**Kick-off: pneumatic grippers on their own guided slides**

Builders of small assembly machines buy a gripper and a slide from us separately, then make a plate to join them. They want one catalogue unit that reaches in, grips and draws back. We will offer two versions of a pneumatic two-jaw gripper on its own guided slide, 600 of each a year:

- **Angular:** each jaw opens at least 30°. Payload 60 g, 0.25 N m a jaw.
- **Radial:** each jaw opens 90°, clear of the part's path. Payload 300 g, 1.8 N m a jaw.

Torques are at 6 bar with the fingers parallel, and the jaws must still press there.

**Slide:** at least 40 mm of travel at 300 mm/s, and a 20 N side load when extended.

**Size, jaws closed and without fittings:** within 65 x 60 mm in section. The jaw ends stand at most 200 mm from the mounting face extended and 150 mm retracted. At most 750 g a unit.

**Supply and duty:** filtered air at 2.5 to 8 bar, +5 to +60 °C, 20 cycles a minute over two shifts, inside a machine guard.

**It must fit:**
- the customer's plate: four M5 socket screws on 27 x 16 mm, with crossed locating keys 6 mm wide and 1.5 mm high, centred on them
- the customer's fingers: two M3 screws 12 mm apart on each jaw, with a 3 mm dowel midway
- M5 air fittings for the slide and M3 for the gripper
- our 4 mm drop-in magnetic switches, sensing both ends of both motions.

**Money:** factory cost of at most €160 a unit, for a catalogue price near €390. We are a small machining shop for pneumatic components. Tooling for both versions together may cost €20,000. One fitter assembles at a bench with hand tools and a small press, and must be able to change seals the same way.

## Design

## What the numbers ask for

The two versions differ only in their jaws, so the cost and tooling limits call for one slide, one body and one gripper cylinder, with a different head on each.

- **Cylinder bore.** A short lever of about 5.3 mm needs 0.25 / 0.0053 = 47 N a jaw, or 94 N for two. At 6 bar, with a 5 mm rod, that takes a 15 mm bore. The next usual size is 16 mm, which pulls 181 mm² x 0.6 = 109 N.
- **Slide.** The same bore pushes 121 N out and pulls 109 N back. At 2.5 bar it still pulls 45 N, against about 7 N of moving weight. Both cylinders can share pistons and plugs.
- **Side load.** I take the 20 N at the height of the jaw ends, 160 mm above the rods' roots: 3.2 N m.

## Fitting two cylinders into 150 mm

| Choice | Alternative | Why it loses |
|---|---|---|
| Cylinders side by side, 23 mm apart | End to end | 20 block + 84 slide + 57.5 gripper + 48.5 to the jaw ends = 210 mm retracted; the limit is 150 |
| Body moves, piston rod stands still | Body fixed, rods move | The gripper cylinder would need a second body with its own tooling |
| Polymer plain bushes | Ball bushes, 21 mm outside | About 64 mm wide with 1 mm walls, and dearer |
| Radial jaws: roller in a slanted slot | Lever in a cross slot | Needs a lever of about 47 mm for 1.8 N m |
| | Rack and pinion | Needs a 33 mm pitch radius: 1.8 N m / 54 N |

A block bolts to the machine and carries two guide rods and the piston rod. One extruded body slides on them and holds both bores. Retracted, the jaw ends stand at 135 mm; extended, at 180 mm. The price of this layout is that all four hoses and the switch leads travel with the body.

## Keeping the slide straight

The guide rods are 12 mm, 39 mm between centres, and drilled 8.5 mm hollow to save mass. Where the hollow starts, 14 mm up, each takes 10 N x 146 mm = 1.5 N m: 1,460 x 6 / 745 mm⁴ = 12 MPa. Each stands on a shoulder, located by a 9 mm spigot and held by an M5 screw.

Two 20 mm bushes sit end to end on each side. Fully extended, 34 mm of them is still on the rod. The jaws lie 23 mm ahead of the rods, so an end load tilts the body. At a friction of 0.2, 2 x 0.2 x 23 / 34 = 0.27, well below the 1 at which it would jam. Only 1 mm of body wall lies outside each bush, so the bushes are polymer, which presses on it less than steel. Oiled felt rings wipe the rods.

The piston rod floats 0.3 mm each way in the block until its screw is tightened, so three rods don't fight over alignment.

At 300 mm/s about 0.75 kg carries 0.03 J, and the air at 8 bar adds up to 161 N x 1 mm = 0.16 J. Whether 1.5 mm rubber cushions can replace adjustable air cushioning is to be tested. Air passes the 1.5 mm port throats at 201 x 300 / 1.77 = 34 m/s.

## Two heads on one piston

Pulling the stem down closes both jaws together. A T-slot joins the stem to its driver, and the driver runs in a way milled in the head. A one-sided grip therefore loads the head, not the stem or its seal.

**Angular.** A 3 mm pin in each jaw's 5.5 mm lever rolls in a cross slot of a fork. With 54 N a jaw and an arm of 5.3 mm, the torque is 0.29 N m at parallel and 0.28 at the end, 5° further. The stroke is 3.7 mm.

**Radial.** A crosshead carries two hardened 5 mm rollers, each 6 mm inside its jaw's pivot. Each runs in a straight slot of the jaw, offset 4.5 mm from the pivot. At parallel the slot stands 10° off the stem, and the roller presses with 54 / cos 80° = 311 N at 9.0 mm from the pivot: 2.8 N m before friction. The stroke is 16 mm, and the jaws can go 2° past parallel. There, at 8 bar, the roller force peaks at 73 / cos 82° = 525 N. The 2.5 mm roller pin sees 262 x 2.9 / 1.53 = about 500 MPa, which calls for a hardened pin.

## Materials and processes at 600 of each

| Pieces | Material | Process | What it asks of the shape |
|---|---|---|---|
| Body | aluminium 6063-T6 | extruded, then machined | one section holds bores, switch slots and voids |
| Block, head shells | aluminium 6061-T6 | milled | front and rear shells identical |
| Glands, plugs, pistons | aluminium 6061-T6 | turned | main seats in one chucking |
| Guide rods | hardened shaft steel | turned, ground, chromed | soft core takes drill and tap |
| Piston rod | stainless steel 303 | turned, ground, chromed | spanner flats below the seal's travel |
| Stems | alloy steel 42CrMo4 | turned, ground, chromed | two flats form the T-head |
| Fork, crosshead | alloy steel 42CrMo4 | milled | straight slots |
| Jaws | stainless steel 420 | laser cut, hardened, ground | flat, 4.5 mm thick |
| Bottom plate, top cap | PA6-GF30 | moulded | straight pull, 1° draft |
| Red plate; pivot caps | acetal; PA6 | moulded | simple tools |
| Cushions | NBR | die cut | flat rings |

Bushes, seals, ring magnets, circlips, dowels, rollers and screws are bought. The rollers are standard drill bushes.

## Air and switches

The slide's M5 ports sit in a rib on the back, which gives their threads depth. The gripper's M3 ports are on the right side. Each cylinder has two 4.2 mm switch slots with 3.2 mm mouths, so switches drop in through the mouths, clear of the block.

## Putting it together and taking it apart

1. Build the slide's rod, gland and piston as one cartridge. Its flats never pass the seal.
2. Lay driver, jaws and pins in the rear shell and press on the front one. Add the stem gland and piston.
3. Press the bushes into the body, fit the slide cartridge and close its bore with a plug and two circlips.
4. Press in the head's dowels, lay the red plate on, lower the head into its bore and tighten four M2.5 screws. Fit the lower plug and the covers.
5. Stand the guide rods and the piston rod's washer in the block, and slide the body onto the guide rods. With it retracted, tighten the guide rods, then the piston rod.

For new gripper seals, those four screws release head, gland and piston together. For slide seals, the body comes off its rods and the cartridge draws out from below. Each rod seal lies behind a pressed bush, so it is changed together with its gland. Both jobs are meant for hand tools.

## Check against the brief

| Target | Verdict |
|---|---|
| Travel 40 mm | Met: 45 mm |
| Opening 30° / 90° | Met: 34° / 90°, and the jaws go 5° / 2° past parallel; open, the radial jaws lie below the head's top |
| Angular 0.25 N m | To be tested: 0.28 to 0.29 before friction; if that takes over 0.04 at parallel, the lever must grow |
| Radial 1.8 N m | To be tested: 2.8 before friction, an estimated 1.65 to 2.05 after it; below 1.8, the slot must stand nearer the stem's line |
| Payload 60 / 300 g | To be tested with the torques. At the rated torque, 50 mm from the pivots and with friction 0.2, the grip holds 2 N against 0.6 N, and 14 N against 2.9 N, at rest. Stopping within the cushions' 1 mm takes at least 45 m/s², so 3.3 N and 16 N: the part slips unless the fingers hold it by shape or the stop is made longer |
| 300 mm/s; 20 cycles a minute | To be tested, with wear at 19,200 cycles in two 8-hour shifts |
| 20 N side load | The rods hold: 12 MPa against about 300 at yield, and 1.6 N m at the root against 12 to lift the shoulder off its M5 clamping; the head and jaws under this load to be tested. Along the swing, 20 N x 32.5 mm = 0.65 N m can open the angular jaws (2 x 0.29 before friction): they need a stronger drive, or the load kept off them |
| 2.5 to 8 bar, +5 to +60 °C | Wall stress beside the gland seat is 0.8 x 18 / (2 x 2.2) = 3.3 MPa; smooth travel at 2.5 bar and seals at both temperatures to be tested |
| 65 x 60 mm; 200 and 150 mm | Met: 55 x 51.5; about 181 and 136 at the jaws' inward stop |
| 750 g | About 645 g estimated; to be weighed |
| Plate, fingers, fittings, switches | Met for size: M5 on 27 x 16 mm, keyways 6 wide and 1.7 deep, M3 12 mm apart about a 3 mm dowel, M5 and M3 ports, 4.2 mm slots; except that the M3 ports have a flat only 4.4 mm across for the fitting's seal (5.2 if moved back 0.4): to be tested. So is sensing both ends of the 3.7 mm angular stroke |
| Assembly and seal change by hand | To be tested: the pistons are sealed to their rods and must come loose with hand tools |
| €160; €20,000 tooling | Not costed. Shared pieces, plain bushes and slide-free moulds serve them; quotes for pieces and tools must come before release |

Weak spots still open:

- The radial grip is strong only near parallel. Five degrees short it is 1.3 N m, and at mid swing 0.28, both before friction. Fingers must be made to suit the part.
- Bush play of 0.06 mm lets the extended jaw ends move 0.03 + 68 x 0.06 / 34 = 0.15 mm each way.
- Nothing holds the slide or the jaws when air fails. The host's guard must keep people clear, but its dump valve lets the part drop. Buyers must say if it may; if not, the ports need piloted check valves.

design.py (build123d, millimetres) builds the pieces and their assembly, and ends with product, the parts list, where each made piece names the folder of its shop programs. Its other words: bodies: what moves as one, the first standing still; joins: how the copies of a body hold; joints: a tree, each at 0 in the pose drawn; flexible: thin and springy; stops: copies that meet at the end of a range; loops: pins that close a linkage; order: each copy with the way it comes from, and how far; show: about six seconds of the product at work; stands: false if it is held, hung or bolted down; mounted: what a wall, door or bench holds; yearly: how many are made in a year; spec: the ratings, loads, sizes and flows of such a product; drives: what moves each axis; tools: tool points with their payload. Part 1 of 2:

FILE: design.py
"""Pneumatic two-jaw grippers on their own guided slides: the angular unit (left) and the radial unit (right)."""
import math

from build123d import *


# ---- Layout. A unit's origin lies on the mounting face, under the piston rod.
UNIT_PITCH = 97
FRONT_W, REAR_W = 43, 55
FRONT_Y, STEP_Y, BACK_Y = -34.5, -10.5, 14
JAW_Y = -23  # plane of the jaws and axis of the gripper cylinder
GUIDE_X = 19.5
BARE_ROD = 50
STROKE = 45
LEAD = 0.3  # lead-in chamfer
SEAL_LEAD, SEAL_LEAD_ANGLE = 1.5, 20  # ISO 3601-2 lead-in of a bore that an O-ring enters
DRAFT, CORING_FLOOR_R = 1, 0.7  # of the mouldings
RUNNING_FIT, DOWEL_FIT, PRESS_FIT, PRESS_IN_STEEL = 0.04, 0.02, 0.01, 0.02  # on the diameter
BUSH_OVERSIZE = 0.04  # bushes are sold this much over their H7 seats, and their bores close by as much
M3, M3_TAP_DRILL, M3_CLOSE, M3_CLEAR = 3, 2.5, 3.2, 3.4
M5, M5_TAP_DRILL, M5_CLEAR, M5_CBORE = 5, 4.2, 5.5, 9.5
M25, M25_TAP_DRILL = 2.5, 2.05

# ---- Block
BLOCK_H, BLOCK_BACK_Y, BLOCK_CORNER_R, BLOCK_STEP_R = 20, 17, 0.8, 3.2
MOUNT_Y, MOUNT_PITCH_X, MOUNT_PITCH_Y = -20, 27, 16  # for four ISO 4762 M5 screws
MOUNT_CBORE_DEPTH = 8
KEYWAY_W, KEYWAY_DEPTH = 6, 1.7  # for the host machine's locating keys
POCKET_W, POCKET_Y = 26, -6
POCKET_FLOOR, POCKET_R = 8, 4.5
GUIDE_SCREW_Z, ROD_SCREW_Z, ROD_CBORE_D = 6, 5, 6.2
ROD_SCREW_HOLE, ROD_SEAT_D, ROD_SEAT_DEPTH = 3.6, 7.6, 1  # the piston rod floats 0.3 each way until its screw is tightened
ROD_WASHER_D, ROD_WASHER_T = 7, 0.5  # ISO 7089 M3, under the rod's end

# ---- Rods
GUIDE_D, ROD_D = 12, 5
CHROME_FIT = 0.05  # off each rod, for its chrome and the running play
SPIGOT_D, SPIGOT_L, SPIGOT_FIT, SEAT_DEPTH = 9, 5, 0.04, 5.5
GUIDE_L, GUIDE_HOLLOW_D, GUIDE_HOLLOW_DEPTH = 92, 8.5, 78
GUIDE_THREAD, GUIDE_DRILLED = 9, 12
ROD_THREAD, ROD_DRILLED = 6.5, 8
FLATS_AF, FLATS_Z, FLATS_L = 4, 9, 3  # for a spanner, which reaches them through the block's pocket
STEM_HEAD_T, NECK_AF, NECK_L = 1.5, 3.5, 2  # two flats make a stem's T-head, and hold it while its screw is tightened

# ---- Body; its heights count from its lower end
BODY_L, FRONT_L = 84, 57.5
FRONT_R, STEP_R, BACK_R = 0.8, 1.5, 10
BORE, BORE_EXTRUDED = 16, 15.2
GLAND_SEAT_DEPTH = 12  # the closing port opens into this counterbore, where no seal touches its edge
COUNTERBORE, CLIP_EDGE, CLIP_T, CLIP_GROOVE_D, CLIP_GROOVE_W = 18, 1.5, 1, 19, 1.1  # DIN 472 18 x 1
GUIDE_VOID, BUSH_OD, BUSH_L = 13, 14, 20
BUSH_BORE = 12.08  # as sold: 12 E10 once pressed in, with 0.06 of play on the chromed rod
WIPER_ROOM, WIPER_T, WIPER_BORE = 3.2, 3, 11.8
SIDE_SLOT_Y, SIDE_SLOT_W = -23.5, 10
SIDE_SLOT_DEPTH, SIDE_SLOT_R = 5, 1
GROOVE_Y, GROOVE_W, GROOVE_DEPTH = -14, 3, 3
# 4 mm C-slots for drop-in magnetic switches, 2.9 wide: switch and lead go in and out through the mouth, clear of the block.
SWITCH_D, SWITCH_MOUTH = 4.2, 3.2
FRONT_SWITCH_X, REAR_SWITCH_X, REAR_SWITCH_Y = 13.7, 8.5, 11.2
VOID_X, VOID_Y, VOID_W, VOID_H = 9.7, -13.4, 5.5, 3.6  # evens the profile's walls
GRIP_PORT_Y, GRIP_PORT_Z = -31.5, (22.5, 47)  # M3 air ports: open, close
GRIP_PORT_THREAD, GRIP_PORT_DRILLED = 4.5, 21.5
PAD_W, PAD_Y, PAD_R = 12, 17, 0.5  # a rib down the back gives the slide's ports their depth
SLIDE_PORT_THREAD, SLIDE_PORT_DRILLED, THROAT_D = 6.3, 7.5, 1.5  # M5 air ports to ISO 16030
HEAD_SCREW_X, HEAD_SCREW_Y = 15.5, 7.4
HEAD_THREAD, HEAD_DRILLED = 5.5, 6.5
DOWEL_D, DOWEL_L, DOWEL_X, DOWEL_Y, DOWEL_DEPTH = 2, 8, 11, 8, 3.5  # two ISO 8734 pins locate the red plate and the front shell
CAP_SCREW_X, CAP_SCREW_Y = 13, -7.8
PLATE_SCREWS = [(side * x, y) for x, y in ((12.5, -30), (14, 8.8)) for side in (-1, 1)]
COVER_THREAD, COVER_DRILLED = 7.5, 9

# ---- Covers
PLATE_T, CAP_T, RED_T = 4, 4, 1.5
CAP_EDGE_R, CAP_NOTCH_W, CAP_NOTCH_DEPTH, CAP_CBORE_D, CAP_CBORE_DEPTH, VENT_D = 1.2, 24, 4, 6.2, 2.2, 2.5
RING_D, RING_H, CORING_D, CORING_DEPTH, GUIDE_CORING_D = 17.7, 1.2, 14.6, 2, 11.5
ROD_GAP, CSK_D, CSK_SUNK = 0.6, 6.72, 0.2
RED_BACK_Y, RED_HOLE_D, RED_PLAY = -11, 2.9, 0.2

# ---- Inside the cylinders
FLANGE_D, FLANGE_T, FLANGE_PLAY, INSERT_D, GLAND_L, NOSE_D, NOSE_L = 17.8, 2, 0.2, 15.94, 9, 14.5, 1.5
STATIC_BORE, STATIC_CORD, STATIC_ROOT, STATIC_Z, STATIC_W = 13, 1.5, 13.6, 4.2, 2
LIP_D, LIP_T, CUP_OD, CUP_H, ROD_BUSH_OD, ROD_BUSH_L = 5.3, 1.2, 8, 2.5, 9, 5
COLLAR_D, WELL_D, WELL_DEPTH = 20.5, 14.5, 4.2  # of the stem gland
STEM_GLAND_D, STEM_GLAND_LAND, GLAND_SEAL_BORE, GLAND_SEAL_ROOT, GLAND_SEAL_Z = 17.94, 9.5, 15, 15.6, 6
PLUG_POCKET_D, PLUG_POCKET_DEPTH = 10, 6
PISTON_D, PISTON_T, PILOT_DEPTH, HUB_D, HUB_L = 15.7, 5, 2, 7.85, 3.2
SEAL_BORE, SEAL_CORD, SEAL_ROOT, SEAL_Z, SEAL_W = 12, 2, 12.5, 1.2, 2.65  # 12% of squeeze
BACK_D, BACK_CBORE_D, BACK_CBORE_DEPTH = 15.2, 6, 3.4
BACK_PILOT_D, BACK_PILOT_L, HUB_PILOT_DEPTH = 4.8, 1.2, 1.5  # centres the slide piston's back in the hub
BAND_D, BAND_ROOT, BAND_W, BAND_GAP = 15.92, 12.9, 2.5, 1  # guide band of the slide's piston
CUSHION_D, CUSHION_HOLE, CUSHION_T, RECESS_D, RECESS_DEPTH = 12, 6, 1.5, 12.2, 0.5
MAGNET_OD, MAGNET_ID, MAGNET_T, WASHER_D, WASHER_T = 12, 8, 3, 9, 0.8

# ---- Head; its heights count from the red plate, its depths from the jaw plane
HEAD_H, HEAD_R, SHELL_T, PIVOT_H = 27.5, 10, 11.5, 14.5
SHELL_EDGE_R = 1  # the smallest that a corner-rounding mill cuts
SLOT_W, BRIDGE_W = 4.7, 16
ANGULAR_SLOT_FLOOR, RADIAL_SLOT_FLOOR = 3, 9.3
SHELL_CBORE_D = 5
SHELL_SCREW_H, SHELL_HOLE_D = 19, 2.8
ROOF_T, SIDE_T, WAY_R = 1.2, 2.5, 2.2
WAY_DEPTH = 5.2  # the way's floors clear lever and roller pins of the greatest length that ISO 8734 allows
WAY_PLAY = 0.08  # across the way that guides fork or crosshead; the anodising leaves 0.05
ROOM_W, ROOM_H, ROOM_DEPTH = 16, 21, 9.5  # lightens the radial shell
PIN_D, PIN_L = 3, 10  # ISO 8734
PIN_DRILL, PIN_DRILLED, KNOCK_OUT_D = 2.8, 5.5, 1.6  # a pivot pin is shut in between two stepped seats; a punch reaches it from behind
DOT_D = 4
DOT_T, DOT_PLAY = 1, 0.2  # the cap is bonded into a recess

# ---- Jaws
JAW_T, BLADE_W, JAW_L, HUB_R, JAW_CORNER_R = 4.5, 9.5, 32.5, 4, 0.5
ANGULAR_OVERTRAVEL, RADIAL_OVERTRAVEL = 5, 2  # degrees past parallel, so that parallel fingers still press
FINGER_AT, FINGER_PITCH, FINGER_DOWEL_D, FINGER_CSK_D = 23, 6, 3, 4.4  # two M3 screws and a dowel hold each finger

# ---- Fork and crosshead run in the shells' way and hang on the stem by a T-slot, so that no side load reaches stem or piston
DRIVER_T, DRIVER_CORNER_R = 10, 0.5
TEE_W, TEE_H, TEE_GAP, TEE_LIP, TEE_ROOF = 6, 1.55, 3.7, 1.3, 1.2

# ---- Angular drive: a pin in each jaw's lever rolls in a cross slot of the fork
ANGULAR_PIVOT_X, ANGULAR_OPEN, BLADE_OFFSET = 8.5, 34, 6
LEVER, NOSE_R, HEEL_R, NECK_H = 5.5, 2.7, 6, 7
FORK_W, FORK_CLEVIS, FORK_LIP, FORK_BRIDGE, FORK_THROAT = 10, 5, 3, 2.4, 5

# ---- Radial drive: a roller on the crosshead runs in a straight slot of each jaw's lobe.
RADIAL_PIVOT_X, RADIAL_OPEN, LOBE_R, LOBE_BLEND_R = 16, 90, 12, 2
ROLLER_X, ROLLER_PIN_D = 10, 2.5
ROLLER_D, ROLLER_BORE, ROLLER_L = 5, 2.55, 6  # a hardened and ground DIN 179 bush
CAM_ANGLE, CAM_OFFSET, CAM_W, CAM_START = 10, 4.5, 5.05, 3.6  # the slot, from the jaw's pivot
LOWER_PRONG_L, LOWER_PRONG_T, UPPER_PRONG_L, UPPER_PRONG_T = 12.3, 2.5, 11.5, 1.2
CROSSHEAD_EYE, CROSSHEAD_CLEVIS, CHEEK_H, FOOT_W = 3, 6.2, 3.6, 5

# ---- Worked out
PLATE_Z = BLOCK_H + BARE_ROD
BODY_Z = PLATE_Z + PLATE_T
RED_Z = BODY_Z + FRONT_L
HEAD_Z = RED_Z + RED_T
PIVOT_Z = HEAD_Z + PIVOT_H
CAP_Z = BODY_Z + BODY_L
ROOF_H = HEAD_H - ROOF_T
CLIP_SEAT = CLIP_EDGE + CLIP_T
FLANGE_ROOM = FLANGE_T + FLANGE_PLAY
COUNTERBORE_DEPTH = CLIP_SEAT + FLANGE_ROOM
BUSH_SEAT_DEPTH = WIPER_ROOM + 2 * BUSH_L  # two bushes end to end, between the shoulder and the wiper
CUSHION_PROUD = CUSHION_T - RECESS_DEPTH
SLIDE_PISTON_Z = BODY_Z + CLIP_SEAT + GLAND_L + CUSHION_PROUD
SLIDE_PISTON_TOP = SLIDE_PISTON_Z + 2 * PISTON_T + HUB_L
PLUG_L = CAP_Z - CLIP_SEAT - (SLIDE_PISTON_TOP + CUSHION_PROUD + STROKE)
SLIDE_PORT_Z = (CLIP_SEAT + GLAND_L, BODY_L - CLIP_SEAT - PLUG_L)  # retract, extend
ROD_Z = POCKET_FLOOR - ROD_SEAT_DEPTH + ROD_WASHER_T
ROD_L = SLIDE_PISTON_Z + PILOT_DEPTH - ROD_Z
STEM_GLAND_L = WELL_DEPTH + GLAND_L
WELL_Z = HEAD_Z - WELL_DEPTH  # fork or crosshead lands here at the end of the closing stroke
GRIP_PISTON_Z = HEAD_Z - STEM_GLAND_L - CUSHION_PROUD
STEM_Z = GRIP_PISTON_Z - PILOT_DEPTH
ANGULAR_SWING = ANGULAR_OPEN + ANGULAR_OVERTRAVEL
LEVER_ANGLE = ANGULAR_SWING / 2  # the lever lies level at half stroke
LEVER_LEAN = ANGULAR_OPEN - LEVER_ANGLE  # from square to the blade
LEVER_RISE = LEVER * math.sin(math.radians(LEVER_ANGLE))
LEVER_REACH = LEVER * math.cos(math.radians(LEVER_ANGLE))
ANGULAR_STROKE = 2 * LEVER_RISE
FORK_Z = WELL_Z + ANGULAR_STROKE
FORK_SLOT_Z, FORK_SLOT_W = PIVOT_Z + LEVER_RISE - FORK_Z, PIN_D + RUNNING_FIT
FORK_H = FORK_SLOT_Z + FORK_SLOT_W / 2 + FORK_LIP
GUIDES = [(-GUIDE_X, 0), (GUIDE_X, 0)]
MOUNT_HOLES = [(i * MOUNT_PITCH_X / 2, MOUNT_Y + k * MOUNT_PITCH_Y / 2) for k in (-1, 1) for i in (-k, k)]
HEAD_SCREWS = [(i * HEAD_SCREW_X, JAW_Y + k * HEAD_SCREW_Y) for k in (-1, 1) for i in (-k, k)]
DOWELS = [(-DOWEL_X, JAW_Y - DOWEL_Y), (DOWEL_X, JAW_Y - DOWEL_Y)]
CAP_SCREWS = [(-CAP_SCREW_X, CAP_SCREW_Y), (CAP_SCREW_X, CAP_SCREW_Y)]
FINGER_HOLES = [(FINGER_AT - FINGER_PITCH, M3_CLEAR, FINGER_CSK_D), (FINGER_AT, FINGER_DOWEL_D, FINGER_DOWEL_D + 2 * LEAD),
                (FINGER_AT + FINGER_PITCH, M3_CLEAR, FINGER_CSK_D)]
RADIAL_BLADE_Y = BLADE_W / 2 - HUB_R  # the blade's outer edge runs into the hub
ON_BASE = (Align.CENTER, Align.CENTER, Align.MIN)


def roller_rise(closed):
    """Height of the rollers above the pivots when the radial jaws have closed by so many degrees."""
    slope = math.radians(CAM_ANGLE - closed)
    return (RADIAL_PIVOT_X - ROLLER_X) * math.tan(slope) + CAM_OFFSET / math.cos(slope)


RADIAL_SWING = RADIAL_OPEN + RADIAL_OVERTRAVEL
RADIAL_STROKE = roller_rise(0) - roller_rise(RADIAL_SWING)
ROLLER_Z = PIVOT_Z + roller_rise(0)
CROSSHEAD_Z = WELL_Z + RADIAL_STROKE
ROLLER_H = ROLLER_Z - CROSSHEAD_Z
CROSSHEAD_W, CROSSHEAD_H, FOOT_H = 2 * (ROLLER_X + CROSSHEAD_EYE), ROLLER_H + CHEEK_H, ROLLER_H - CHEEK_H
TEE_TOP = TEE_LIP + TEE_H + TEE_ROOF
CAM_WAY = Vector(-1, 0).rotate(Axis.Z, -CAM_ANGLE)  # along the slot, toward its mouth
CAM_ACROSS = CAM_WAY.rotate(Axis.Z, -90)


# ---- Features that several pieces use
def rounded(corners):
    """A closed outline through (x, y, corner radius)."""
    with BuildSketch(mode=Mode.PRIVATE) as outline:
        with BuildLine():
            FilletPolyline(*[c[:2] for c in corners], radius=[c[2] for c in corners], close=True)
        make_face()
    return outline.sketch


def mirrored(half):
    """The corners of a symmetric outline, from those of its right half."""
    return half + [(-x, y, r) for x, y, r in reversed(half)]


def turned(section):
    """A solid of revolution about z through (diameter, z)."""
    with BuildPart() as piece:
        with BuildSketch(Plane.XZ):
            with BuildLine():
                Polyline(*[(d / 2, z) for d, z in section], close=True)
            make_face()
        revolve(axis=Axis.Z)
    return piece.part


def drafted(outline, start, end, angle=DRAFT):
    """An outline extruded from one height to another, narrowing on its way."""
    way = (0, 0, math.copysign(1, end - start))
    with BuildPart() as prism:
        extrude(outline.moved(Pos(0, 0, start)), amount=abs(end - start), dir=way)
        draft([face for face in prism.faces() if abs(face.normal_at().Z) < 0.5], Plane((0, 0, start), z_dir=way), angle)
    return prism.part


def coring(outline, start, end):
    """A drafted pocket with a rounded floor, which evens a moulding's walls."""
    pocket = drafted(outline, start, end)
    with BuildPart() as core:
        add(pocket)
        fillet(core.faces().sort_by(Axis.Z, reverse=end < start)[-1].edges(), CORING_FLOOR_R)
    return core.part


def disc(d):
    with BuildSketch(mode=Mode.PRIVATE) as outline:
        Circle(d / 2)
    return outline.sketch


def point_of(drill):
    """Height of the point of a 118 degree drill."""
    return drill / 2 / math.tan(math.radians(59))


def tapped(thread, drill, thread_depth, drilled):
    """A blind tapped hole that runs down from z = 0."""
    return turned([(0, 0), (thread, 0), (thread, -thread_depth), (drill, -thread_depth), (drill, -drilled), (0, -drilled - point_of(drill))])


def seat(d, depth):
    """A flat-bottomed seat with a lead-in that runs down from z = 0."""
    return turned([(0, 0), (d + 2 * LEAD, 0), (d, -LEAD), (d, -depth), (0, -depth)])


def seal_lead(d):
    """The cone that leads an O-ring into a bore, down from z = 0."""
    return turned([(0, 0), (d + 2 * SEAL_LEAD * math.tan(math.radians(SEAL_LEAD_ANGLE)), 0), (d, -SEAL_LEAD), (0, -SEAL_LEAD)])


def dowel_hole(d):
    """A blind reamed hole with a lead-in that runs down from z = 0."""
    return turned([(0, 0), (d + 2 * LEAD, 0), (d, -LEAD), (d, -DOWEL_DEPTH), (0, -DOWEL_DEPTH - point_of(d))])


def flats(across, start, length):
    """What two flats, facing along x, take off a rod."""
    with BuildPart() as cuts:
        with Locations(*[(side * (across + ROD_D) / 2, 0, start) for side in (-1, 1)]):
            Box(ROD_D, ROD_D, length, align=ON_BASE)
    return cuts.part


def from_below(x, y, z=0):
    return Location((x, y, z), (180, 0, 0))


# ---- Fixed link
BLOCK_CORNERS = mirrored([(FRONT_W / 2, FRONT_Y, BLOCK_CORNER_R), (FRONT_W / 2, STEP_Y, BLOCK_STEP_R),
                          (REAR_W / 2, STEP_Y, BLOCK_CORNER_R), (REAR_W / 2, BLOCK_BACK_Y, BLOCK_CORNER_R)])


def make_block():
    guide_seat, rod_seat = seat(SPIGOT_D, SEAT_DEPTH), seat(ROD_SEAT_D, ROD_SEAT_DEPTH)
    with BuildPart() as block:
        extrude(rounded(BLOCK_CORNERS), amount=BLOCK_H)
        with BuildSketch(Plane.XY.offset(POCKET_FLOOR)):
            with Locations((0, POCKET_Y)):
                RectangleRounded(POCKET_W, 2 * BLOCK_BACK_Y, POCKET_R, align=(Align.CENTER, Align.MIN))
        extrude(amount=BLOCK_H, mode=Mode.SUBTRACT)
        with Locations((0, MOUNT_Y)):
            Box(KEYWAY_W, 2 * REAR_W, KEYWAY_DEPTH, align=ON_BASE, mode=Mode.SUBTRACT)
            Box(REAR_W, KEYWAY_W, KEYWAY_DEPTH, align=ON_BASE, mode=Mode.SUBTRACT)
        with Locations(*[(x, y, BLOCK_H) for x, y in MOUNT_HOLES]):
            CounterBoreHole(M5_CLEAR / 2, M5_CBORE / 2, MOUNT_CBORE_DEPTH)
        with Locations(*[(x, y, BLOCK_H) for x, y in GUIDES]):
            add(guide_seat, mode=Mode.SUBTRACT)
        with Locations((0, 0, POCKET_FLOOR)):
            add(rod_seat, mode=Mode.SUBTRACT)
        with Locations(*[from_below(x, y) for x, y in GUIDES]):
            CounterBoreHole(M5_CLEAR / 2, M5_CBORE / 2, GUIDE_SCREW_Z)
        with Locations(from_below(0, 0)):
            CounterBoreHole(ROD_SCREW_HOLE / 2, ROD_CBORE_D / 2, ROD_SCREW_Z)
    return block.part


def make_guide_rod():
    """z = 0 is the shoulder that stands on the block."""
    d, spigot, end = GUIDE_D - CHROME_FIT, SPIGOT_D - SPIGOT_FIT, 2 * LEAD
    bar = turned([(0, -SPIGOT_L), (spigot - end, -SPIGOT_L), (spigot, LEAD - SPIGOT_L), (spigot, 0), (d, 0), (d, GUIDE_L - end), (d - 2 * end, GUIDE_L), (0, GUIDE_L)])
    thread = tapped(M5, M5_TAP_DRILL, GUIDE_THREAD, GUIDE_DRILLED)
    hollow = turned([(0, 0), (GUIDE_HOLLOW_D, 0), (GUIDE_HOLLOW_D, -GUIDE_HOLLOW_DEPTH), (0, -GUIDE_HOLLOW_DEPTH - point_of(GUIDE_HOLLOW_D))])
    with BuildPart() as rod:
        add(bar)
        with Locations(from_below(0, 0, -SPIGOT_L)):
            add(thread, mode=Mode.SUBTRACT)
        with Locations((0, 0, GUIDE_L)):
            add(hollow, mode=Mode.SUBTRACT)
    return rod.part


def make_piston_rod():
    thread, spanner_flats = tapped(M3, M3_TAP_DRILL, ROD_THREAD, ROD_DRILLED), flats(FLATS_AF, FLATS_Z, FLATS_L)
    with BuildPart() as rod:
        Cylinder((ROD_D - CHROME_FIT) / 2, ROD_L, align=ON_BASE)
        chamfer(rod.edges().filter_by(GeomType.CIRCLE), LEAD)
        with Locations(from_below(0, 0), (0, 0, ROD_L)):
            add(thread, mode=Mode.SUBTRACT)
        add(spanner_flats, mode=Mode.SUBTRACT)
    return rod.part


# ---- Carriage
BODY_CORNERS = [(FRONT_W / 2, FRONT_Y, FRONT_R), (FRONT_W / 2, STEP_Y, STEP_R), (REAR_W / 2, STEP_Y, STEP_R), (REAR_W / 2, BACK_Y, BACK_R)]


def body_section(bore):
    """The extruded profile."""
    outline = rounded(mirrored(BODY_CORNERS + [(PAD_W / 2, BACK_Y, PAD_R), (PAD_W / 2, PAD_Y, PAD_R)]))
    with BuildSketch(mode=Mode.PRIVATE) as section:
        add(outline)
        with Locations((0, 0), (0, JAW_Y)):
            Circle(bore / 2, mode=Mode.SUBTRACT)
        with Locations(*GUIDES):
            Circle(GUIDE_VOID / 2, mode=Mode.SUBTRACT)
        for side in (-1, 1):
            with Locations((side * FRONT_W / 2, SIDE_SLOT_Y)):
                RectangleRounded(2 * SIDE_SLOT_DEPTH, SIDE_SLOT_W, SIDE_SLOT_R, mode=Mode.SUBTRACT)
            with Locations((side * FRONT_W / 2, GROOVE_Y)):
                RectangleRounded(2 * GROOVE_DEPTH, GROOVE_W, SIDE_SLOT_R, mode=Mode.SUBTRACT)
            with Locations((side * VOID_X, VOID_Y)):
                SlotOverall(VOID_W, VOID_H, mode=Mode.SUBTRACT)
            with Locations(Location((side * FRONT_SWITCH_X, SIDE_SLOT_Y), -90 * side), (side * REAR_SWITCH_X, REAR_SWITCH_Y)):
                Circle(SWITCH_D / 2, mode=Mode.SUBTRACT)
                Rectangle(SWITCH_MOUTH, SWITCH_D, align=(Align.CENTER, Align.MIN), mode=Mode.SUBTRACT)
    return section.sketch


def make_body():
    section = body_section(BORE)
    groove_end = -CLIP_EDGE - CLIP_GROOVE_W
    clip_end = turned([(0, 0), (COUNTERBORE + 2 * LEAD, 0), (COUNTERBORE, -LEAD), (COUNTERBORE, -CLIP_EDGE),
                       (CLIP_GROOVE_D, -CLIP_EDGE), (CLIP_GROOVE_D, groove_end), (COUNTERBORE, groove_end),
                       (COUNTERBORE, -COUNTERBORE_DEPTH), (0, -COUNTERBORE_DEPTH)])
    gland_seat, gland_mouth, bore_mouth = seat(COUNTERBORE, GLAND_SEAT_DEPTH), seal_lead(COUNTERBORE), seal_lead(BORE)
    bush_seat, dowel_seat = seat(BUSH_OD, BUSH_SEAT_DEPTH), dowel_hole(DOWEL_D - PRESS_FIT)
    cover_thread, head_thread = tapped(M3, M3_TAP_DRILL, COVER_THREAD, COVER_DRILLED), tapped(M25, M25_TAP_DRILL, HEAD_THREAD, HEAD_DRILLED)
    grip_port = tapped(M3, M3_TAP_DRILL, GRIP_PORT_THREAD, GRIP_PORT_DRILLED)
    slide_port = turned([(0, 0), (M5, 0), (M5, -SLIDE_PORT_THREAD), (M5_TAP_DRILL, -SLIDE_PORT_THREAD),
                         (M5_TAP_DRILL, -SLIDE_PORT_DRILLED), (THROAT_D, -SLIDE_PORT_DRILLED),
                         (THROAT_D, -PAD_Y), (0, -PAD_Y)])
    with BuildPart() as body:
        extrude(section, amount=BODY_L, dir=(0, 0, 1))
        with Locations((0, STEP_Y, FRONT_L)):
            Box(REAR_W, REAR_W, BODY_L, align=(Align.CENTER, Align.MAX, Align.MIN), mode=Mode.SUBTRACT)  # room for the head
        with Locations(from_below(0, 0), from_below(0, JAW_Y), (0, 0, BODY_L)):
            add(clip_end, mode=Mode.SUBTRACT)
        with Locations((0, JAW_Y, FRONT_L)):
            add(gland_seat, mode=Mode.SUBTRACT)
            add(gland_mouth, mode=Mode.SUBTRACT)
        with Locations(from_below(0, 0, COUNTERBORE_DEPTH), from_below(0, JAW_Y, COUNTERBORE_DEPTH), (0, 0, BODY_L - COUNTERBORE_DEPTH), (0, JAW_Y, FRONT_L - GLAND_SEAT_DEPTH)):
            add(bore_mouth, mode=Mode.SUBTRACT)
        with Locations(*[from_below(x, y) for x, y in GUIDES]):
            add(bush_seat, mode=Mode.SUBTRACT)
        with Locations(*[from_below(x, y) for x, y in PLATE_SCREWS], *[(x, y, BODY_L) for x, y in CAP_SCREWS]):
            add(cover_thread, mode=Mode.SUBTRACT)
        with Locations(*[(x, y, FRONT_L) for x, y in HEAD_SCREWS]):
            add(head_thread, mode=Mode.SUBTRACT)
        with Locations(*[(x, y, FRONT_L) for x, y in DOWELS]):
            add(dowel_seat, mode=Mode.SUBTRACT)
        with Locations(*[Location((FRONT_W / 2, GRIP_PORT_Y, z), (0, 90, 0)) for z in GRIP_PORT_Z]):
            add(grip_port, mode=Mode.SUBTRACT)
        with Locations(*[Location((0, PAD_Y, z), (-90, 0, 0)) for z in SLIDE_PORT_Z]):
            add(slide_port, mode=Mode.SUBTRACT)
    return body.part


def plate_skin():
    """The bottom plate as seen from below; z = 0 is the face on the body."""
    slab = drafted(rounded(mirrored(BODY_CORNERS)), 0, -PLATE_T)
    sunk = turned([(0, 0), (M3_CLEAR, 0), (M3_CLEAR, (CSK_D - M3_CLEAR) / 2 + CSK_SUNK - PLATE_T), (CSK_D + 2 * CSK_SUNK, -PLATE_T), (0, -PLATE_T)])
    with BuildPart() as plate:
        add(slab)
        with Locations(*PLATE_SCREWS):
            add(sunk, mode=Mode.SUBTRACT)
        with BuildSketch():
            with Locations(*GUIDES):
                Circle((GUIDE_D + ROD_GAP) / 2)
            Circle((ROD_D + ROD_GAP) / 2)
        extrude(amount=-PLATE_T, mode=Mode.SUBTRACT)
    return plate.part


def make_bottom_plate():
    skin, pocket = plate_skin(), coring(disc(CORING_D), RING_H, -CORING_DEPTH)
    with BuildPart() as plate:
        add(skin)
        with BuildSketch():
            with Locations((0, 0), (0, JAW_Y)):
                Circle(RING_D / 2)
        extrude(amount=RING_H)  # spigots in both counterbores
        with Locations((0, 0), (0, JAW_Y)):
            add(pocket, mode=Mode.SUBTRACT)
    return plate.part


def cap_skin():
    """The top cap as seen from above; z = 0 is the face on the body."""
    notch_y = BACK_Y - CAP_NOTCH_DEPTH
    outline = rounded(mirrored(BODY_CORNERS[2:] + [(CAP_NOTCH_W / 2, BACK_Y, STEP_R), (CAP_NOTCH_W / 2, notch_y, STEP_R)]))
    slab = drafted(outline, 0, CAP_T)
    with BuildPart() as cap:
        add(slab)
        fillet(cap.faces().sort_by(Axis.Z)[-1].edges(), CAP_EDGE_R)
        with Locations(*[(x, y, CAP_T - CAP_CBORE_DEPTH) for x, y in CAP_SCREWS]):
            Cylinder(CAP_CBORE_D / 2, CAP_T, align=ON_BASE, mode=Mode.SUBTRACT)
    return cap.part


def make_top_cap():
    skin, pocket, guide_pocket = cap_skin(), coring(disc(CORING_D), -RING_H, CORING_DEPTH), coring(disc(GUIDE_CORING_D), 0, CORING_DEPTH)
    with BuildPart() as cap:
        add(skin)
        with BuildSketch():
            Circle(RING_D / 2)
        extrude(amount=-RING_H)  # spigot in the counterbore
        add(pocket, mode=Mode.SUBTRACT)
        with Locations(*GUIDES):
            add(guide_pocket, mode=Mode.SUBTRACT)
            Hole(VENT_D / 2)  # lets the guide bores breathe
        with Locations(*CAP_SCREWS):
            Hole(M3_CLEAR / 2)
    return cap.part


def make_red_plate():
    """Shuts the profile's slots and voids. The stem gland's collar stands in its window and bears the head, metal on metal."""
    outline = rounded(mirrored([(FRONT_W / 2, FRONT_Y, FRONT_R), (FRONT_W / 2, RED_BACK_Y, FRONT_R)]))
    with BuildPart() as plate:
        extrude(outline, amount=RED_T, dir=(0, 0, 1))
        with Locations((0, JAW_Y)):
            Hole((COLLAR_D + RED_PLAY) / 2)
        with Locations(*HEAD_SCREWS):
            Hole(RED_HOLE_D / 2)
        with Locations(*DOWELS):
            Hole((DOWEL_D + RED_PLAY) / 2)
    return plate.part


# ---- Cylinder parts
def insert_outside(length):
    """Flange, O-ring groove and nose of a gland or plug, from its outer face."""
    return [(FLANGE_D, 0), (FLANGE_D, FLANGE_T), (INSERT_D, FLANGE_T), (INSERT_D, STATIC_Z),
            (STATIC_ROOT, STATIC_Z), (STATIC_ROOT, STATIC_Z + STATIC_W), (INSERT_D, STATIC_Z + STATIC_W),
            (INSERT_D, length - NOSE_L), (NOSE_D, length)]


def gland_inside(length):
    """Bush seat, seal room and lip of either gland, from its nose."""
    bush_z, lip_z = length - ROD_BUSH_L, length - GLAND_L
    return [(ROD_BUSH_OD + 2 * LEAD, length), (ROD_BUSH_OD, length - LEAD), (ROD_BUSH_OD, bush_z), (CUP_OD, bush_z),
            (CUP_OD, lip_z + LIP_T), (LIP_D, lip_z + LIP_T), (LIP_D, lip_z)]


def make_gland():
    return turned(insert_outside(GLAND_L) + gland_inside(GLAND_L))


def make_stem_gland():
    """Its collar is clamped between the body and the head; the closing air passes round its nose."""
    groove_end = GLAND_SEAL_Z + STATIC_W
    outside = [(COLLAR_D, 0), (COLLAR_D, RED_T), (STEM_GLAND_D, RED_T), (STEM_GLAND_D, GLAND_SEAL_Z), (GLAND_SEAL_ROOT, GLAND_SEAL_Z),
               (GLAND_SEAL_ROOT, groove_end), (STEM_GLAND_D, groove_end), (STEM_GLAND_D, STEM_GLAND_LAND - LEAD),
               (STEM_GLAND_D - 2 * LEAD, STEM_GLAND_LAND), (NOSE_D, STEM_GLAND_LAND), (NOSE_D, STEM_GLAND_L)]
    return turned(outside + gland_inside(STEM_GLAND_L) + [(WELL_D, WELL_DEPTH), (WELL_D, LEAD), (WELL_D + 2 * LEAD, 0)])


def make_plug():
    return turned(insert_outside(PLUG_L) + [(0, PLUG_L), (0, PLUG_POCKET_DEPTH), (PLUG_POCKET_D, PLUG_POCKET_DEPTH), (PLUG_POCKET_D, 0)])


def piston_outside(d, root):
    """Cushion recess and groove of either piston half, from its outer face."""
    return [(RECESS_D, RECESS_DEPTH), (RECESS_D, 0), (d - 2 * LEAD, 0), (d, LEAD),
            (d, SEAL_Z), (root, SEAL_Z), (root, SEAL_Z + SEAL_W), (d, SEAL_Z + SEAL_W),
            (d, PISTON_T - LEAD), (d - 2 * LEAD, PISTON_T)]


def make_piston():
    end = PISTON_T + HUB_L
    hub = [(HUB_D, PISTON_T), (HUB_D, end - LEAD), (HUB_D - 2 * LEAD, end), (BACK_PILOT_D, end), (BACK_PILOT_D, end - HUB_PILOT_DEPTH), (M3_CLOSE, end - HUB_PILOT_DEPTH)]
    return turned(piston_outside(PISTON_D, SEAL_ROOT) + hub + [(M3_CLOSE, PILOT_DEPTH), (ROD_D, PILOT_DEPTH), (ROD_D, RECESS_DEPTH)])


def make_piston_back():
    """Carries the slide's second cushion and its guide band; only the band touches the bore."""
    d, end = BACK_PILOT_D - RUNNING_FIT, PISTON_T + BACK_PILOT_L
    spigot = [(d, PISTON_T), (d, end - LEAD), (d - 2 * LEAD, end), (M3_CLOSE, end)]
    return turned(piston_outside(BACK_D, BAND_ROOT) + spigot + [(M3_CLOSE, BACK_CBORE_DEPTH), (BACK_CBORE_D, BACK_CBORE_DEPTH), (BACK_CBORE_D, RECESS_DEPTH)])


def make_cushion():
    with BuildPart() as cushion:
        Cylinder(CUSHION_D / 2, CUSHION_T, align=ON_BASE)
        Hole(CUSHION_HOLE / 2)
    return cushion.part


def stem(driver_z):
    length = driver_z + TEE_LIP + STEM_HEAD_T - STEM_Z
    thread, neck = tapped(M3, M3_TAP_DRILL, ROD_THREAD, ROD_DRILLED), flats(NECK_AF, length - STEM_HEAD_T - NECK_L, NECK_L)
    with BuildPart() as piece:
        Cylinder((ROD_D - CHROME_FIT) / 2, length, align=ON_BASE)
        chamfer(piece.edges().filter_by(GeomType.CIRCLE), LEAD)
        with Locations(from_below(0, 0)):
            add(thread, mode=Mode.SUBTRACT)
        add(neck, mode=Mode.SUBTRACT)
    return piece.part


def make_angular_stem():
    return stem(FORK_Z)


def make_radial_stem():
    return stem(CROSSHEAD_Z)


# ---- Jaw drives
def driver(width, height, clevis_w, clevis_floor):
    """What fork and crosshead share: two cheeks for the jaws above, the stem's T-slot below."""
    with BuildPart() as blank:
        with BuildSketch():
            RectangleRounded(width, DRIVER_T, DRIVER_CORNER_R)
        extrude(amount=height)
        with Locations((0, 0, clevis_floor)):
            Box(2 * width, clevis_w, height, align=ON_BASE, mode=Mode.SUBTRACT)
        Box(2 * width, TEE_GAP, TEE_LIP, align=ON_BASE, mode=Mode.SUBTRACT)
        with Locations((0, 0, TEE_LIP)):
            Box(2 * width, TEE_W, TEE_H, align=ON_BASE, mode=Mode.SUBTRACT)
    return blank.part


def make_fork():
    blank = driver(FORK_W, FORK_H, FORK_CLEVIS, FORK_SLOT_Z - FORK_THROAT)
    with BuildPart() as fork:
        add(blank)
        with Locations(*[(side * (FORK_BRIDGE + FORK_W) / 2, 0, FORK_SLOT_Z) for side in (-1, 1)]):
            Box(FORK_W, 2 * DRIVER_T, FORK_SLOT_W, mode=Mode.SUBTRACT)  # for the lever pins
    return fork.part


def make_crosshead():
    blank, d = driver(CROSSHEAD_W, CROSSHEAD_H, CROSSHEAD_CLEVIS, TEE_TOP), ROLLER_PIN_D - PRESS_IN_STEEL
    with BuildPart() as head:
        add(blank)
        with Locations(*[(side * (FOOT_W + CROSSHEAD_W) / 2, 0, 0) for side in (-1, 1)]):
            Box(CROSSHEAD_W, 2 * DRIVER_T, FOOT_H, align=ON_BASE, mode=Mode.SUBTRACT)  # leaves the foot that goes down into the gland
        with Locations(*[Location((side * ROLLER_X, -DRIVER_T / 2, ROLLER_H), (90, 0, 0)) for side in (-1, 1)]):
            CounterSinkHole(d / 2, d / 2 + LEAD, counter_sink_angle=90)
    return head.part


LEVER_PIN_AT = (-LEVER * math.sin(math.radians(LEVER_LEAN)), LEVER * math.cos(math.radians(LEVER_LEAN)))


def angular_jaw_outline():
    """The pivot is the origin; x runs along the blade, y toward the other jaw."""
    inner, outer = BLADE_W / 2 - BLADE_OFFSET, -BLADE_W / 2 - BLADE_OFFSET
    blade = rounded([(JAW_L, outer, JAW_CORNER_R), (JAW_L, inner, JAW_CORNER_R), (NECK_H, inner, HUB_R),
                     (0, HUB_R / 2, JAW_CORNER_R), (-HUB_R, 0, 0), (-HUB_R, outer, HEEL_R)])
    with BuildSketch(mode=Mode.PRIVATE) as outline:
        add(blade)
        Circle(HUB_R)
        with Locations(Location((LEVER_PIN_AT[0] / 2, LEVER_PIN_AT[1] / 2), 90 + LEVER_LEAN)):
            SlotCenterToCenter(LEVER, 2 * NOSE_R)
    return outline.sketch


def on_cam(along, across):
    """A point of the radial jaw, from its pivot: toward the slot's mouth, and square to that toward the lobe."""
    return CAM_WAY * along + CAM_ACROSS * across


def tangent_point(start, radius, turn):
    """Where a line from start touches a circle about the origin; turn is 1 or -1."""
    return start.normalized().rotate(Axis.Z, turn * math.degrees(math.acos(radius / start.length))) * radius


def radial_jaw_outline(stock=0):
    """The pivot is the origin; x runs along the blade, y toward the other jaw. The lower prong takes the grip.
    stock is left all round the slot for grinding, since the roller comes close to its round end at mid swing."""
    inner, lower, upper = BLADE_W - HUB_R, CAM_OFFSET - CAM_W / 2 + stock, CAM_OFFSET + CAM_W / 2 - stock
    root = Vector(math.sqrt(LOBE_R**2 - inner**2), inner)
    upper_tip = on_cam(UPPER_PRONG_L, CAM_OFFSET + CAM_W / 2 + UPPER_PRONG_T)
    lower_tip = on_cam(LOWER_PRONG_L, CAM_OFFSET - CAM_W / 2 - LOWER_PRONG_T)
    crest, heel = tangent_point(upper_tip, LOBE_R, -1), tangent_point(lower_tip, HUB_R, 1)
    mouth = on_cam(UPPER_PRONG_L, upper), on_cam(LOWER_PRONG_L, lower)
    with BuildSketch(mode=Mode.PRIVATE) as outline:
        with BuildLine():
            Polyline((0, -HUB_R), (JAW_L, -HUB_R), (JAW_L, inner), root)
            RadiusArc(root, crest, -LOBE_R)
            Polyline(crest, upper_tip, mouth[0], on_cam(CAM_START, upper))
            ThreePointArc(on_cam(CAM_START, upper), on_cam(CAM_START - CAM_W / 2 + stock, CAM_OFFSET), on_cam(CAM_START, lower))
            Polyline(on_cam(CAM_START, lower), mouth[1], lower_tip, heel)
            RadiusArc(heel, (0, -HUB_R), -HUB_R)
        make_face()
        fillet(outline.vertices().sort_by_distance(root)[0], LOBE_BLEND_R)
        tips = [outline.vertices().sort_by_distance(corner)[0] for corner in (upper_tip, *mouth, lower_tip)]
        fillet(tips + outline.vertices().group_by(Axis.X)[-1], JAW_CORNER_R)
    return outline.sketch


def jaw(outline, blade_y, pins):
    running = PIN_D + RUNNING_FIT
    holes = [(x, blade_y, d, mouth) for x, d, mouth in FINGER_HOLES] + [(x, y, running, running + 2 * LEAD) for x, y in pins]
    with BuildPart() as piece:
        extrude(outline, amount=JAW_T / 2, both=True)
        for x, y, d, mouth in holes:
            with Locations((x, y, JAW_T / 2), from_below(x, y, -JAW_T / 2)):
                CounterSinkHole(d / 2, mouth / 2, counter_sink_angle=90)
    return piece.part


def make_angular_jaw():
    return jaw(angular_jaw_outline(), -BLADE_OFFSET, [(0, 0), LEVER_PIN_AT])


def make_radial_jaw():
    return jaw(radial_jaw_outline(), RADIAL_BLADE_Y, [(0, 0)])


# ---- Head shells: x across, y up from the red plate, z from the jaw plane to the outer face
def shell_outline():
    return rounded(mirrored([(FRONT_W / 2, 0, 0), (FRONT_W / 2, HEAD_H, HEAD_R)]))


def shell(pivot_x, driver_w, slot_floor, land_w):
    """The two shells of a head meet on the bridge between the jaws, and on a land under each jaw."""
    outline, d, half_way = shell_outline(), PIN_D - PRESS_FIT, (driver_w + WAY_PLAY) / 2
    way = rounded(mirrored([(half_way, -1, 0), (half_way, ROOF_H, WAY_R)]))
    pin_seat = turned([(0, SLOT_W / 2), (d + 2 * LEAD, SLOT_W / 2), (d, SLOT_W / 2 + LEAD), (d, PIN_L / 2), (PIN_DRILL, PIN_L / 2), (PIN_DRILL, PIN_DRILLED),
                       (KNOCK_OUT_D, PIN_DRILLED), (KNOCK_OUT_D, SHELL_T - DOT_T), (DOT_D + DOT_PLAY, SHELL_T - DOT_T), (DOT_D + DOT_PLAY, SHELL_T), (0, SHELL_T)])
    dowel_seat = dowel_hole(DOWEL_D + DOWEL_FIT)
    with BuildPart() as piece:
        extrude(outline, amount=SHELL_T, dir=(0, 0, 1))
        fillet(piece.faces().sort_by(Axis.Z)[-1].edges().sort_by(Axis.Y)[1:], SHELL_EDGE_R)
        with BuildSketch():  # half of the slot that the jaws swing in
            Rectangle(2 * FRONT_W, 4 * HEAD_H)
            with Locations((0, ROOF_H)):
                Rectangle(BRIDGE_W, HEAD_H, align=(Align.CENTER, Align.MIN), mode=Mode.SUBTRACT)
            with Locations(*[(side * FRONT_W / 2, 0) for side in (-1, 1)]):
                Rectangle(2 * land_w, 2 * slot_floor, mode=Mode.SUBTRACT)
        extrude(amount=SLOT_W / 2, mode=Mode.SUBTRACT)
        extrude(way, amount=WAY_DEPTH, dir=(0, 0, 1), mode=Mode.SUBTRACT)
        with Locations((-pivot_x, PIVOT_H), (pivot_x, PIVOT_H)):
            add(pin_seat, mode=Mode.SUBTRACT)
        with Locations(*[Location((side * HEAD_SCREW_X, HEAD_H, HEAD_SCREW_Y), (-90, 0, 0)) for side in (-1, 1)]):
            CounterBoreHole(SHELL_HOLE_D / 2, SHELL_CBORE_D / 2, HEAD_H - SHELL_SCREW_H)
        with Locations(*[Location((side * DOWEL_X, 0, DOWEL_Y), (90, 0, 0)) for side in (-1, 1)]):
            add(dowel_seat, mode=Mode.SUBTRACT)
    return piece.part


ANGULAR_SHELL = (ANGULAR_PIVOT_X, FORK_W, ANGULAR_SLOT_FLOOR, (FRONT_W - FORK_W - WAY_PLAY) / 2)
RADIAL_SHELL = (RADIAL_PIVOT_X, CROSSHEAD_W, RADIAL_SLOT_FLOOR, SIDE_T)


def make_angular_shell():
    return shell(*ANGULAR_SHELL)


def make_radial_shell():
    blank = shell(*RADIAL_SHELL)
    with BuildPart() as piece:
        add(blank)
        with BuildSketch():
            with Locations((0, HEAD_H / 2)):
                RectangleRounded(ROOM_W, ROOM_H, WAY_R)
        extrude(amount=ROOM_DEPTH, mode=Mode.SUBTRACT)
    return piece.part


def make_pivot_cap():
    """Shuts a knock-out hole in the front shell; z = 0 is the outer face."""
    return turned([(0, 0), (DOT_D, 0), (DOT_D, LEAD - DOT_T), (DOT_D - 2 * LEAD, -DOT_T), (0, -DOT_T)])


# ---- Bought parts
def socket_screw(d, length, head_d, key):
    """ISO 4762."""
    with BuildPart() as screw:
        Cylinder(head_d / 2, d, align=ON_BASE)
        chamfer(screw.edges().sort_by(Axis.Z)[-1], d / 12)
        with BuildSketch(Plane.XY.offset(d)):
            RegularPolygon(key / 2, 6, major_radius=False)
        extrude(amount=-0.55 * d, mode=Mode.SUBTRACT)
        Cylinder(d / 2, length, align=(Align.CENTER, Align.CENTER, Align.MAX))
        chamfer(screw.edges().sort_by(Axis.Z)[0], 0.12 * d)
    return screw.part


def make_plate_screw():
    """ISO 10642 M3x10."""
    blank = turned([(0, 0), (CSK_D, 0), (M3, (M3 - CSK_D) / 2), (M3, -9.7), (2.4, -10), (0, -10)])
    with BuildPart() as screw:
        add(blank)
        with BuildSketch():
            RegularPolygon(1, 6, major_radius=False)
        extrude(amount=-1.3, mode=Mode.SUBTRACT)
    return screw.part


def make_cap_screw():
    """ISO 7045 M3x8."""
    with BuildPart() as screw:
        Cylinder(2.8, 2.4, align=ON_BASE)
        fillet(screw.edges().sort_by(Axis.Z)[-1], 1.3)
        with Locations((0, 0, 2.4)):
            Box(3, 0.7, 2.8, mode=Mode.SUBTRACT)
            Box(0.7, 3, 2.8, mode=Mode.SUBTRACT)
        Cylinder(M3 / 2, 8, align=(Align.CENTER, Align.CENTER, Align.MAX))
        chamfer(screw.edges().sort_by(Axis.Z)[0], 0.35)
    return screw.part


def ring(outside, inside, length, edge):
    with BuildPart() as piece:
        Cylinder(outside / 2, length, align=ON_BASE)
        Hole(inside / 2)
        chamfer(piece.edges().filter_by(GeomType.CIRCLE), edge)
    return piece.part


def o_ring(bore, cord):
    with BuildPart() as piece:
        Torus((bore + cord) / 2, cord / 2)
    return piece.part


def dowel(d, length):
    """ISO 8734; the chamfered end, which goes in first, lies on z = 0."""
    lead = round(d / 6, 1)
    with BuildPart() as pin:
        with Locations((0, 0, lead)):
            Cylinder(d / 2, length - lead, align=ON_BASE)
        fillet(pin.edges().sort_by(Axis.Z)[-1], 0.08 * d)
        Cone(d / 2 - lead * math.tan(math.radians(15)), d / 2, lead, align=ON_BASE)
    return pin.part


def make_guide_band():
    """A length of guide strip, as it lies in its groove; the air passes through its gap."""
    strip = ring(BAND_D, BAND_ROOT, BAND_W, 0.2)
    with BuildPart() as band:
        add(strip)
        Box(BAND_GAP, BAND_D, 2 * BAND_W, align=(Align.CENTER, Align.MIN, Align.CENTER), mode=Mode.SUBTRACT)
    return band.part


def make_rod_seal():
    """U-cup: the heel on z = 0, the lips toward the pressure and as wide as they stand before fitting."""
    wall = CUP_OD - ROD_D
    section = [(0.5, 0.55), (0.3, 1), (0.12, 1), (-0.1, 0.82), (0.05, 0.4), (0.05, 0), (0.95, 0), (0.95, 0.4), (1.1, 0.82), (0.88, 1), (0.7, 1)]
    return turned([(ROD_D + across * wall, up * CUP_H) for across, up in section])


def make_circlip():
    """DIN 472 18 x 1, sprung into its groove."""
    outer, width, lug, gap, hole = CLIP_GROOVE_D / 2, 2.2, 4.1, 4.7, 2
    reach, across = outer - lug + hole, gap / 2 + hole
    turn = math.asin(across / reach)
    with BuildPart() as clip:
        with BuildSketch():
            Circle(outer + width)
            with Locations((0, -0.2 * width)):
                Circle(outer - 0.8 * width, mode=Mode.SUBTRACT)
            with Locations(Rot(0, 0, math.degrees(turn))):
                with Locations((-gap / 4, -outer)):
                    Rectangle(2 * hole + gap / 2, 2 * lug)
            mirror(about=Plane.YZ)
            Circle(outer, mode=Mode.INTERSECT)
            Rectangle(gap, 2 * outer, align=(Align.CENTER, Align.MAX), mode=Mode.SUBTRACT)
            with Locations(*[(side * across, -reach * math.cos(turn)) for side in (-1, 1)]):
                Circle(hole / 2, mode=Mode.SUBTRACT)
        extrude(amount=CLIP_T)
    return clip.part


# ---- Places
ANGULAR_X, RADIAL_X = -UNIT_PITCH, 0
ANGULAR, RADIAL = Pos(ANGULAR_X, 0, 0), Pos(RADIAL_X, 0, 0)
SIDES = (Rot(0, 0, 180), Rot(0, 0, 0))  # left, right
UPRIGHT = Rot(90, 0, 0)  # stands a flat piece in the jaw plane
HEAD = Pos(0, JAW_Y, 0)
GLAND, STEM_GLAND = Pos(0, 0, BODY_Z + CLIP_SEAT), from_below(0, JAW_Y, HEAD_Z)
GLANDS = [GLAND, STEM_GLAND * Pos(0, 0, WELL_DEPTH)]  # at the rod's lip: slide, gripper
PLUGS = [from_below(0, 0, CAP_Z - CLIP_SEAT), Pos(0, JAW_Y, BODY_Z + CLIP_SEAT)]
PISTONS = [Pos(0, 0, SLIDE_PISTON_Z), from_below(0, JAW_Y, GRIP_PISTON_Z)]
PISTON_BACK = from_below(0, 0, SLIDE_PISTON_TOP)
MAGNET_END = PISTON_T + HUB_L

ANGULAR_JAWS = [ANGULAR * HEAD * side * Pos(ANGULAR_PIVOT_X, 0, PIVOT_Z) * UPRIGHT * Rot(0, 0, 90 - ANGULAR_OPEN) for side in SIDES]
RADIAL_JAWS = [RADIAL * HEAD * side * Pos(RADIAL_PIVOT_X, 0, PIVOT_Z) * UPRIGHT for side in SIDES]
ROLLERS = [RADIAL * Pos(side * ROLLER_X, JAW_Y, ROLLER_Z) * UPRIGHT for side in (-1, 1)]
STEM = Pos(0, JAW_Y, STEM_Z) * Rot(0, 0, 90)
SHELLS = [HEAD * side * Pos(0, 0, HEAD_Z) * UPRIGHT for side in reversed(SIDES)]  # front, rear
PIVOTS = [unit * Pos(side * x, JAW_Y, PIVOT_Z) * UPRIGHT for unit, x in ((ANGULAR, ANGULAR_PIVOT_X), (RADIAL, RADIAL_PIVOT_X)) for side in (-1, 1)]


def in_both(piece, *places):
    """The copies of a piece in the angular unit, then those in the radial unit."""
    return [unit * place * piece for unit in (ANGULAR, RADIAL) for place in places]


if __name__ == "__main__":
    angular_shell, radial_shell, angular_jaw, radial_jaw = make_angular_shell(), make_radial_shell(), make_angular_jaw(), make_radial_jaw()
    roller, pivot_cap = ring(ROLLER_D, ROLLER_BORE, ROLLER_L, LEAD), make_pivot_cap()
    pin, roller_pin = dowel(PIN_D, PIN_L), dowel(ROLLER_PIN_D, DRIVER_T)
    assembly = Compound(children=[
        *in_both(make_block(), Pos()),  # Block
        *in_both(make_guide_rod(), *[Pos(x, y, BLOCK_H) for x, y in GUIDES]),  # Guide rod
        *in_both(socket_screw(M5, 16, 8.5, 4), *[from_below(x, y, GUIDE_SCREW_Z) for x, y in GUIDES]),  # Guide rod screw
        *in_both(make_piston_rod(), Pos(0, 0, ROD_Z)),  # Piston rod
        *in_both(ring(ROD_WASHER_D, M3_CLOSE, ROD_WASHER_T, 0.05), Pos(0, 0, ROD_Z - ROD_WASHER_T)),  # Rod washer
        *in_both(socket_screw(M3, 8, 5.5, 2.5), from_below(0, 0, ROD_SCREW_Z)),  # Piston rod screw
        *in_both(make_piston(), *PISTONS),  # Piston
        *in_both(make_piston_back(), PISTON_BACK),  # Piston back
        *in_both(o_ring(SEAL_BORE, SEAL_CORD), *[p * Pos(0, 0, SEAL_Z + SEAL_W / 2) for p in PISTONS]),  # Piston seal
        *in_both(make_guide_band(), PISTON_BACK * Pos(0, 0, SEAL_Z + (SEAL_W - BAND_W) / 2)),  # Guide band
        *in_both(make_cushion(), *[p * Pos(0, 0, -CUSHION_PROUD) for p in (*PISTONS, PISTON_BACK)]),  # Cushion
        *in_both(ring(MAGNET_OD, MAGNET_ID, MAGNET_T, 0.2), *[p * Pos(0, 0, PISTON_T) for p in PISTONS]),  # Magnet
        *in_both(ring(WASHER_D, M3_CLOSE, WASHER_T, 0.1), PISTONS[1] * Pos(0, 0, MAGNET_END)),  # Magnet washer
        *in_both(socket_screw(M3, 12, 5.5, 2.5), PISTON_BACK * from_below(0, 0, BACK_CBORE_DEPTH), PISTONS[1] * Pos(0, 0, MAGNET_END + WASHER_T)),  # Piston screw
        *in_both(make_body(), Pos(0, 0, BODY_Z)),  # Body
        *in_both(ring(BUSH_OD + BUSH_OVERSIZE, BUSH_BORE, BUSH_L, 0.2), *[Pos(x, y, BODY_Z + z) for z in (BUSH_SEAT_DEPTH - BUSH_L, WIPER_ROOM) for x, y in GUIDES]),  # Guide bush
        *in_both(ring(BUSH_OD, WIPER_BORE, WIPER_T, 0.1), *[Pos(x, y, BODY_Z) for x, y in GUIDES]),  # Wiper ring
        *in_both(make_gland(), GLAND),  # Gland
        *in_both(make_stem_gland(), STEM_GLAND),  # Stem gland
        *in_both(o_ring(GLAND_SEAL_BORE, STATIC_CORD), STEM_GLAND * Pos(0, 0, GLAND_SEAL_Z + STATIC_W / 2)),  # Gland seal
        *in_both(make_rod_seal(), *[p * Pos(0, 0, LIP_T) for p in GLANDS]),  # Rod seal
        *in_both(ring(ROD_BUSH_OD + BUSH_OVERSIZE, ROD_D + BUSH_OVERSIZE, ROD_BUSH_L, LEAD), *[p * Pos(0, 0, GLAND_L - ROD_BUSH_L) for p in GLANDS]),  # Rod bush
        *in_both(make_plug(), *PLUGS),  # Plug
        *in_both(o_ring(STATIC_BORE, STATIC_CORD), *[p * Pos(0, 0, STATIC_Z + STATIC_W / 2) for p in (GLAND, *PLUGS)]),  # Static seal
        *in_both(make_circlip(), *[p * Pos(0, 0, -CLIP_T) for p in (GLAND, *PLUGS)]),  # Circlip
        *in_both(make_bottom_plate(), Pos(0, 0, BODY_Z)),  # Bottom plate
        *in_both(make_plate_screw(), *[from_below(x, y, PLATE_Z + CSK_SUNK) for x, y in PLATE_SCREWS]),  # Plate screw
        *in_both(make_top_cap(), Pos(0, 0, CAP_Z)),  # Top cap
        *in_both(make_cap_screw(), *[Pos(x, y, CAP_Z + CAP_T - CAP_CBORE_DEPTH) for x, y in CAP_SCREWS]),  # Cap screw
        *in_both(dowel(DOWEL_D, DOWEL_L), *[Pos(x, y, RED_Z - DOWEL_DEPTH) for x, y in DOWELS]),  # Head dowel
        *in_both(make_red_plate(), Pos(0, 0, RED_Z)),  # Red plate
        *in_both(socket_screw(M25, 25, 4.5, 2), *[Pos(x, y, HEAD_Z + SHELL_SCREW_H) for x, y in HEAD_SCREWS]),  # Head screw
        *[place * Pos(0, 0, -PIN_L / 2) * pin for place in PIVOTS],  # Pivot pin
        *[place * Pos(0, 0, SHELL_T) * pivot_cap for place in PIVOTS],  # Pivot cap
        *[ANGULAR * place * angular_shell for place in SHELLS],  # Angular shell
        ANGULAR * STEM * make_angular_stem(),  # Angular stem-1
        ANGULAR * Pos(0, JAW_Y, FORK_Z) * make_fork(),  # Fork-1
        *[place * angular_jaw for place in ANGULAR_JAWS],  # Angular jaw
        *[place * Pos(*LEVER_PIN_AT, -PIN_L / 2) * pin for place in ANGULAR_JAWS],  # Lever pin
        *[RADIAL * place * radial_shell for place in SHELLS],  # Radial shell
        RADIAL * STEM * make_radial_stem(),  # Radial stem-1
        RADIAL * Pos(0, JAW_Y, CROSSHEAD_Z) * make_crosshead(),  # Crosshead-1
        *[place * Pos(0, 0, -ROLLER_L / 2) * roller for place in ROLLERS],  # Roller
        *[place * Pos(0, 0, -DRIVER_T / 2) * roller_pin for place in ROLLERS],  # Roller pin
        *[place * radial_jaw for place in RADIAL_JAWS],  # Radial jaw
    ])


# ---- How it works and goes together
UP, DOWN, FRONT, BACK = [0, 0, 1], [0, 0, -1], [0, -1, 0], [0, 1, 0]
RATED_BAR, MOST_BAR = 6, 8
ROD_SIDE_AREA = math.pi / 4 * (BORE**2 - ROD_D**2)
PULL, PEAK_PULL = round(ROD_SIDE_AREA * RATED_BAR / 10), round(ROD_SIDE_AREA * MOST_BAR / 10)
EACH_UNIT = {"Block": 1, "Guide rod": 2, "Guide rod screw": 2, "Piston rod": 1, "Rod washer": 1, "Piston rod screw": 1,
             "Piston": 2, "Piston back": 1, "Piston seal": 2, "Guide band": 1, "Cushion": 3, "Magnet": 2,
             "Magnet washer": 1, "Piston screw": 2, "Body": 1, "Guide bush": 4, "Wiper ring": 2,
             "Gland": 1, "Stem gland": 1, "Gland seal": 1, "Rod seal": 2, "Rod bush": 2, "Plug": 2, "Static seal": 3, "Circlip": 3,
             "Bottom plate": 1, "Plate screw": 4, "Top cap": 1, "Cap screw": 2,
             "Head dowel": 2, "Red plate": 1, "Head screw": 4, "Pivot pin": 2, "Pivot cap": 2}
CARRIAGE = ["Body", "Guide bush", "Wiper ring", "Gland", "Stem gland", "Gland seal", "Rod seal", "Rod bush", "Plug", "Static seal",
            "Circlip", "Bottom plate", "Plate screw", "Top cap", "Cap screw", "Head dowel", "Red plate",
            "Head screw", "Pivot pin", "Pivot cap"]
bodies, joins, joints, stops, loops, drives, order, flows = {"frame": ["Block-1", "Block-2"]}, [], [], [], [], [], [], []


def put(copies, way, travel):
    return {"put": [copies] if isinstance(copies, str) else copies, "from": way, "travel": travel}


def group(name, first, *steps):
    return {"group": name, "steps": [{"put": [first]}, *steps]}
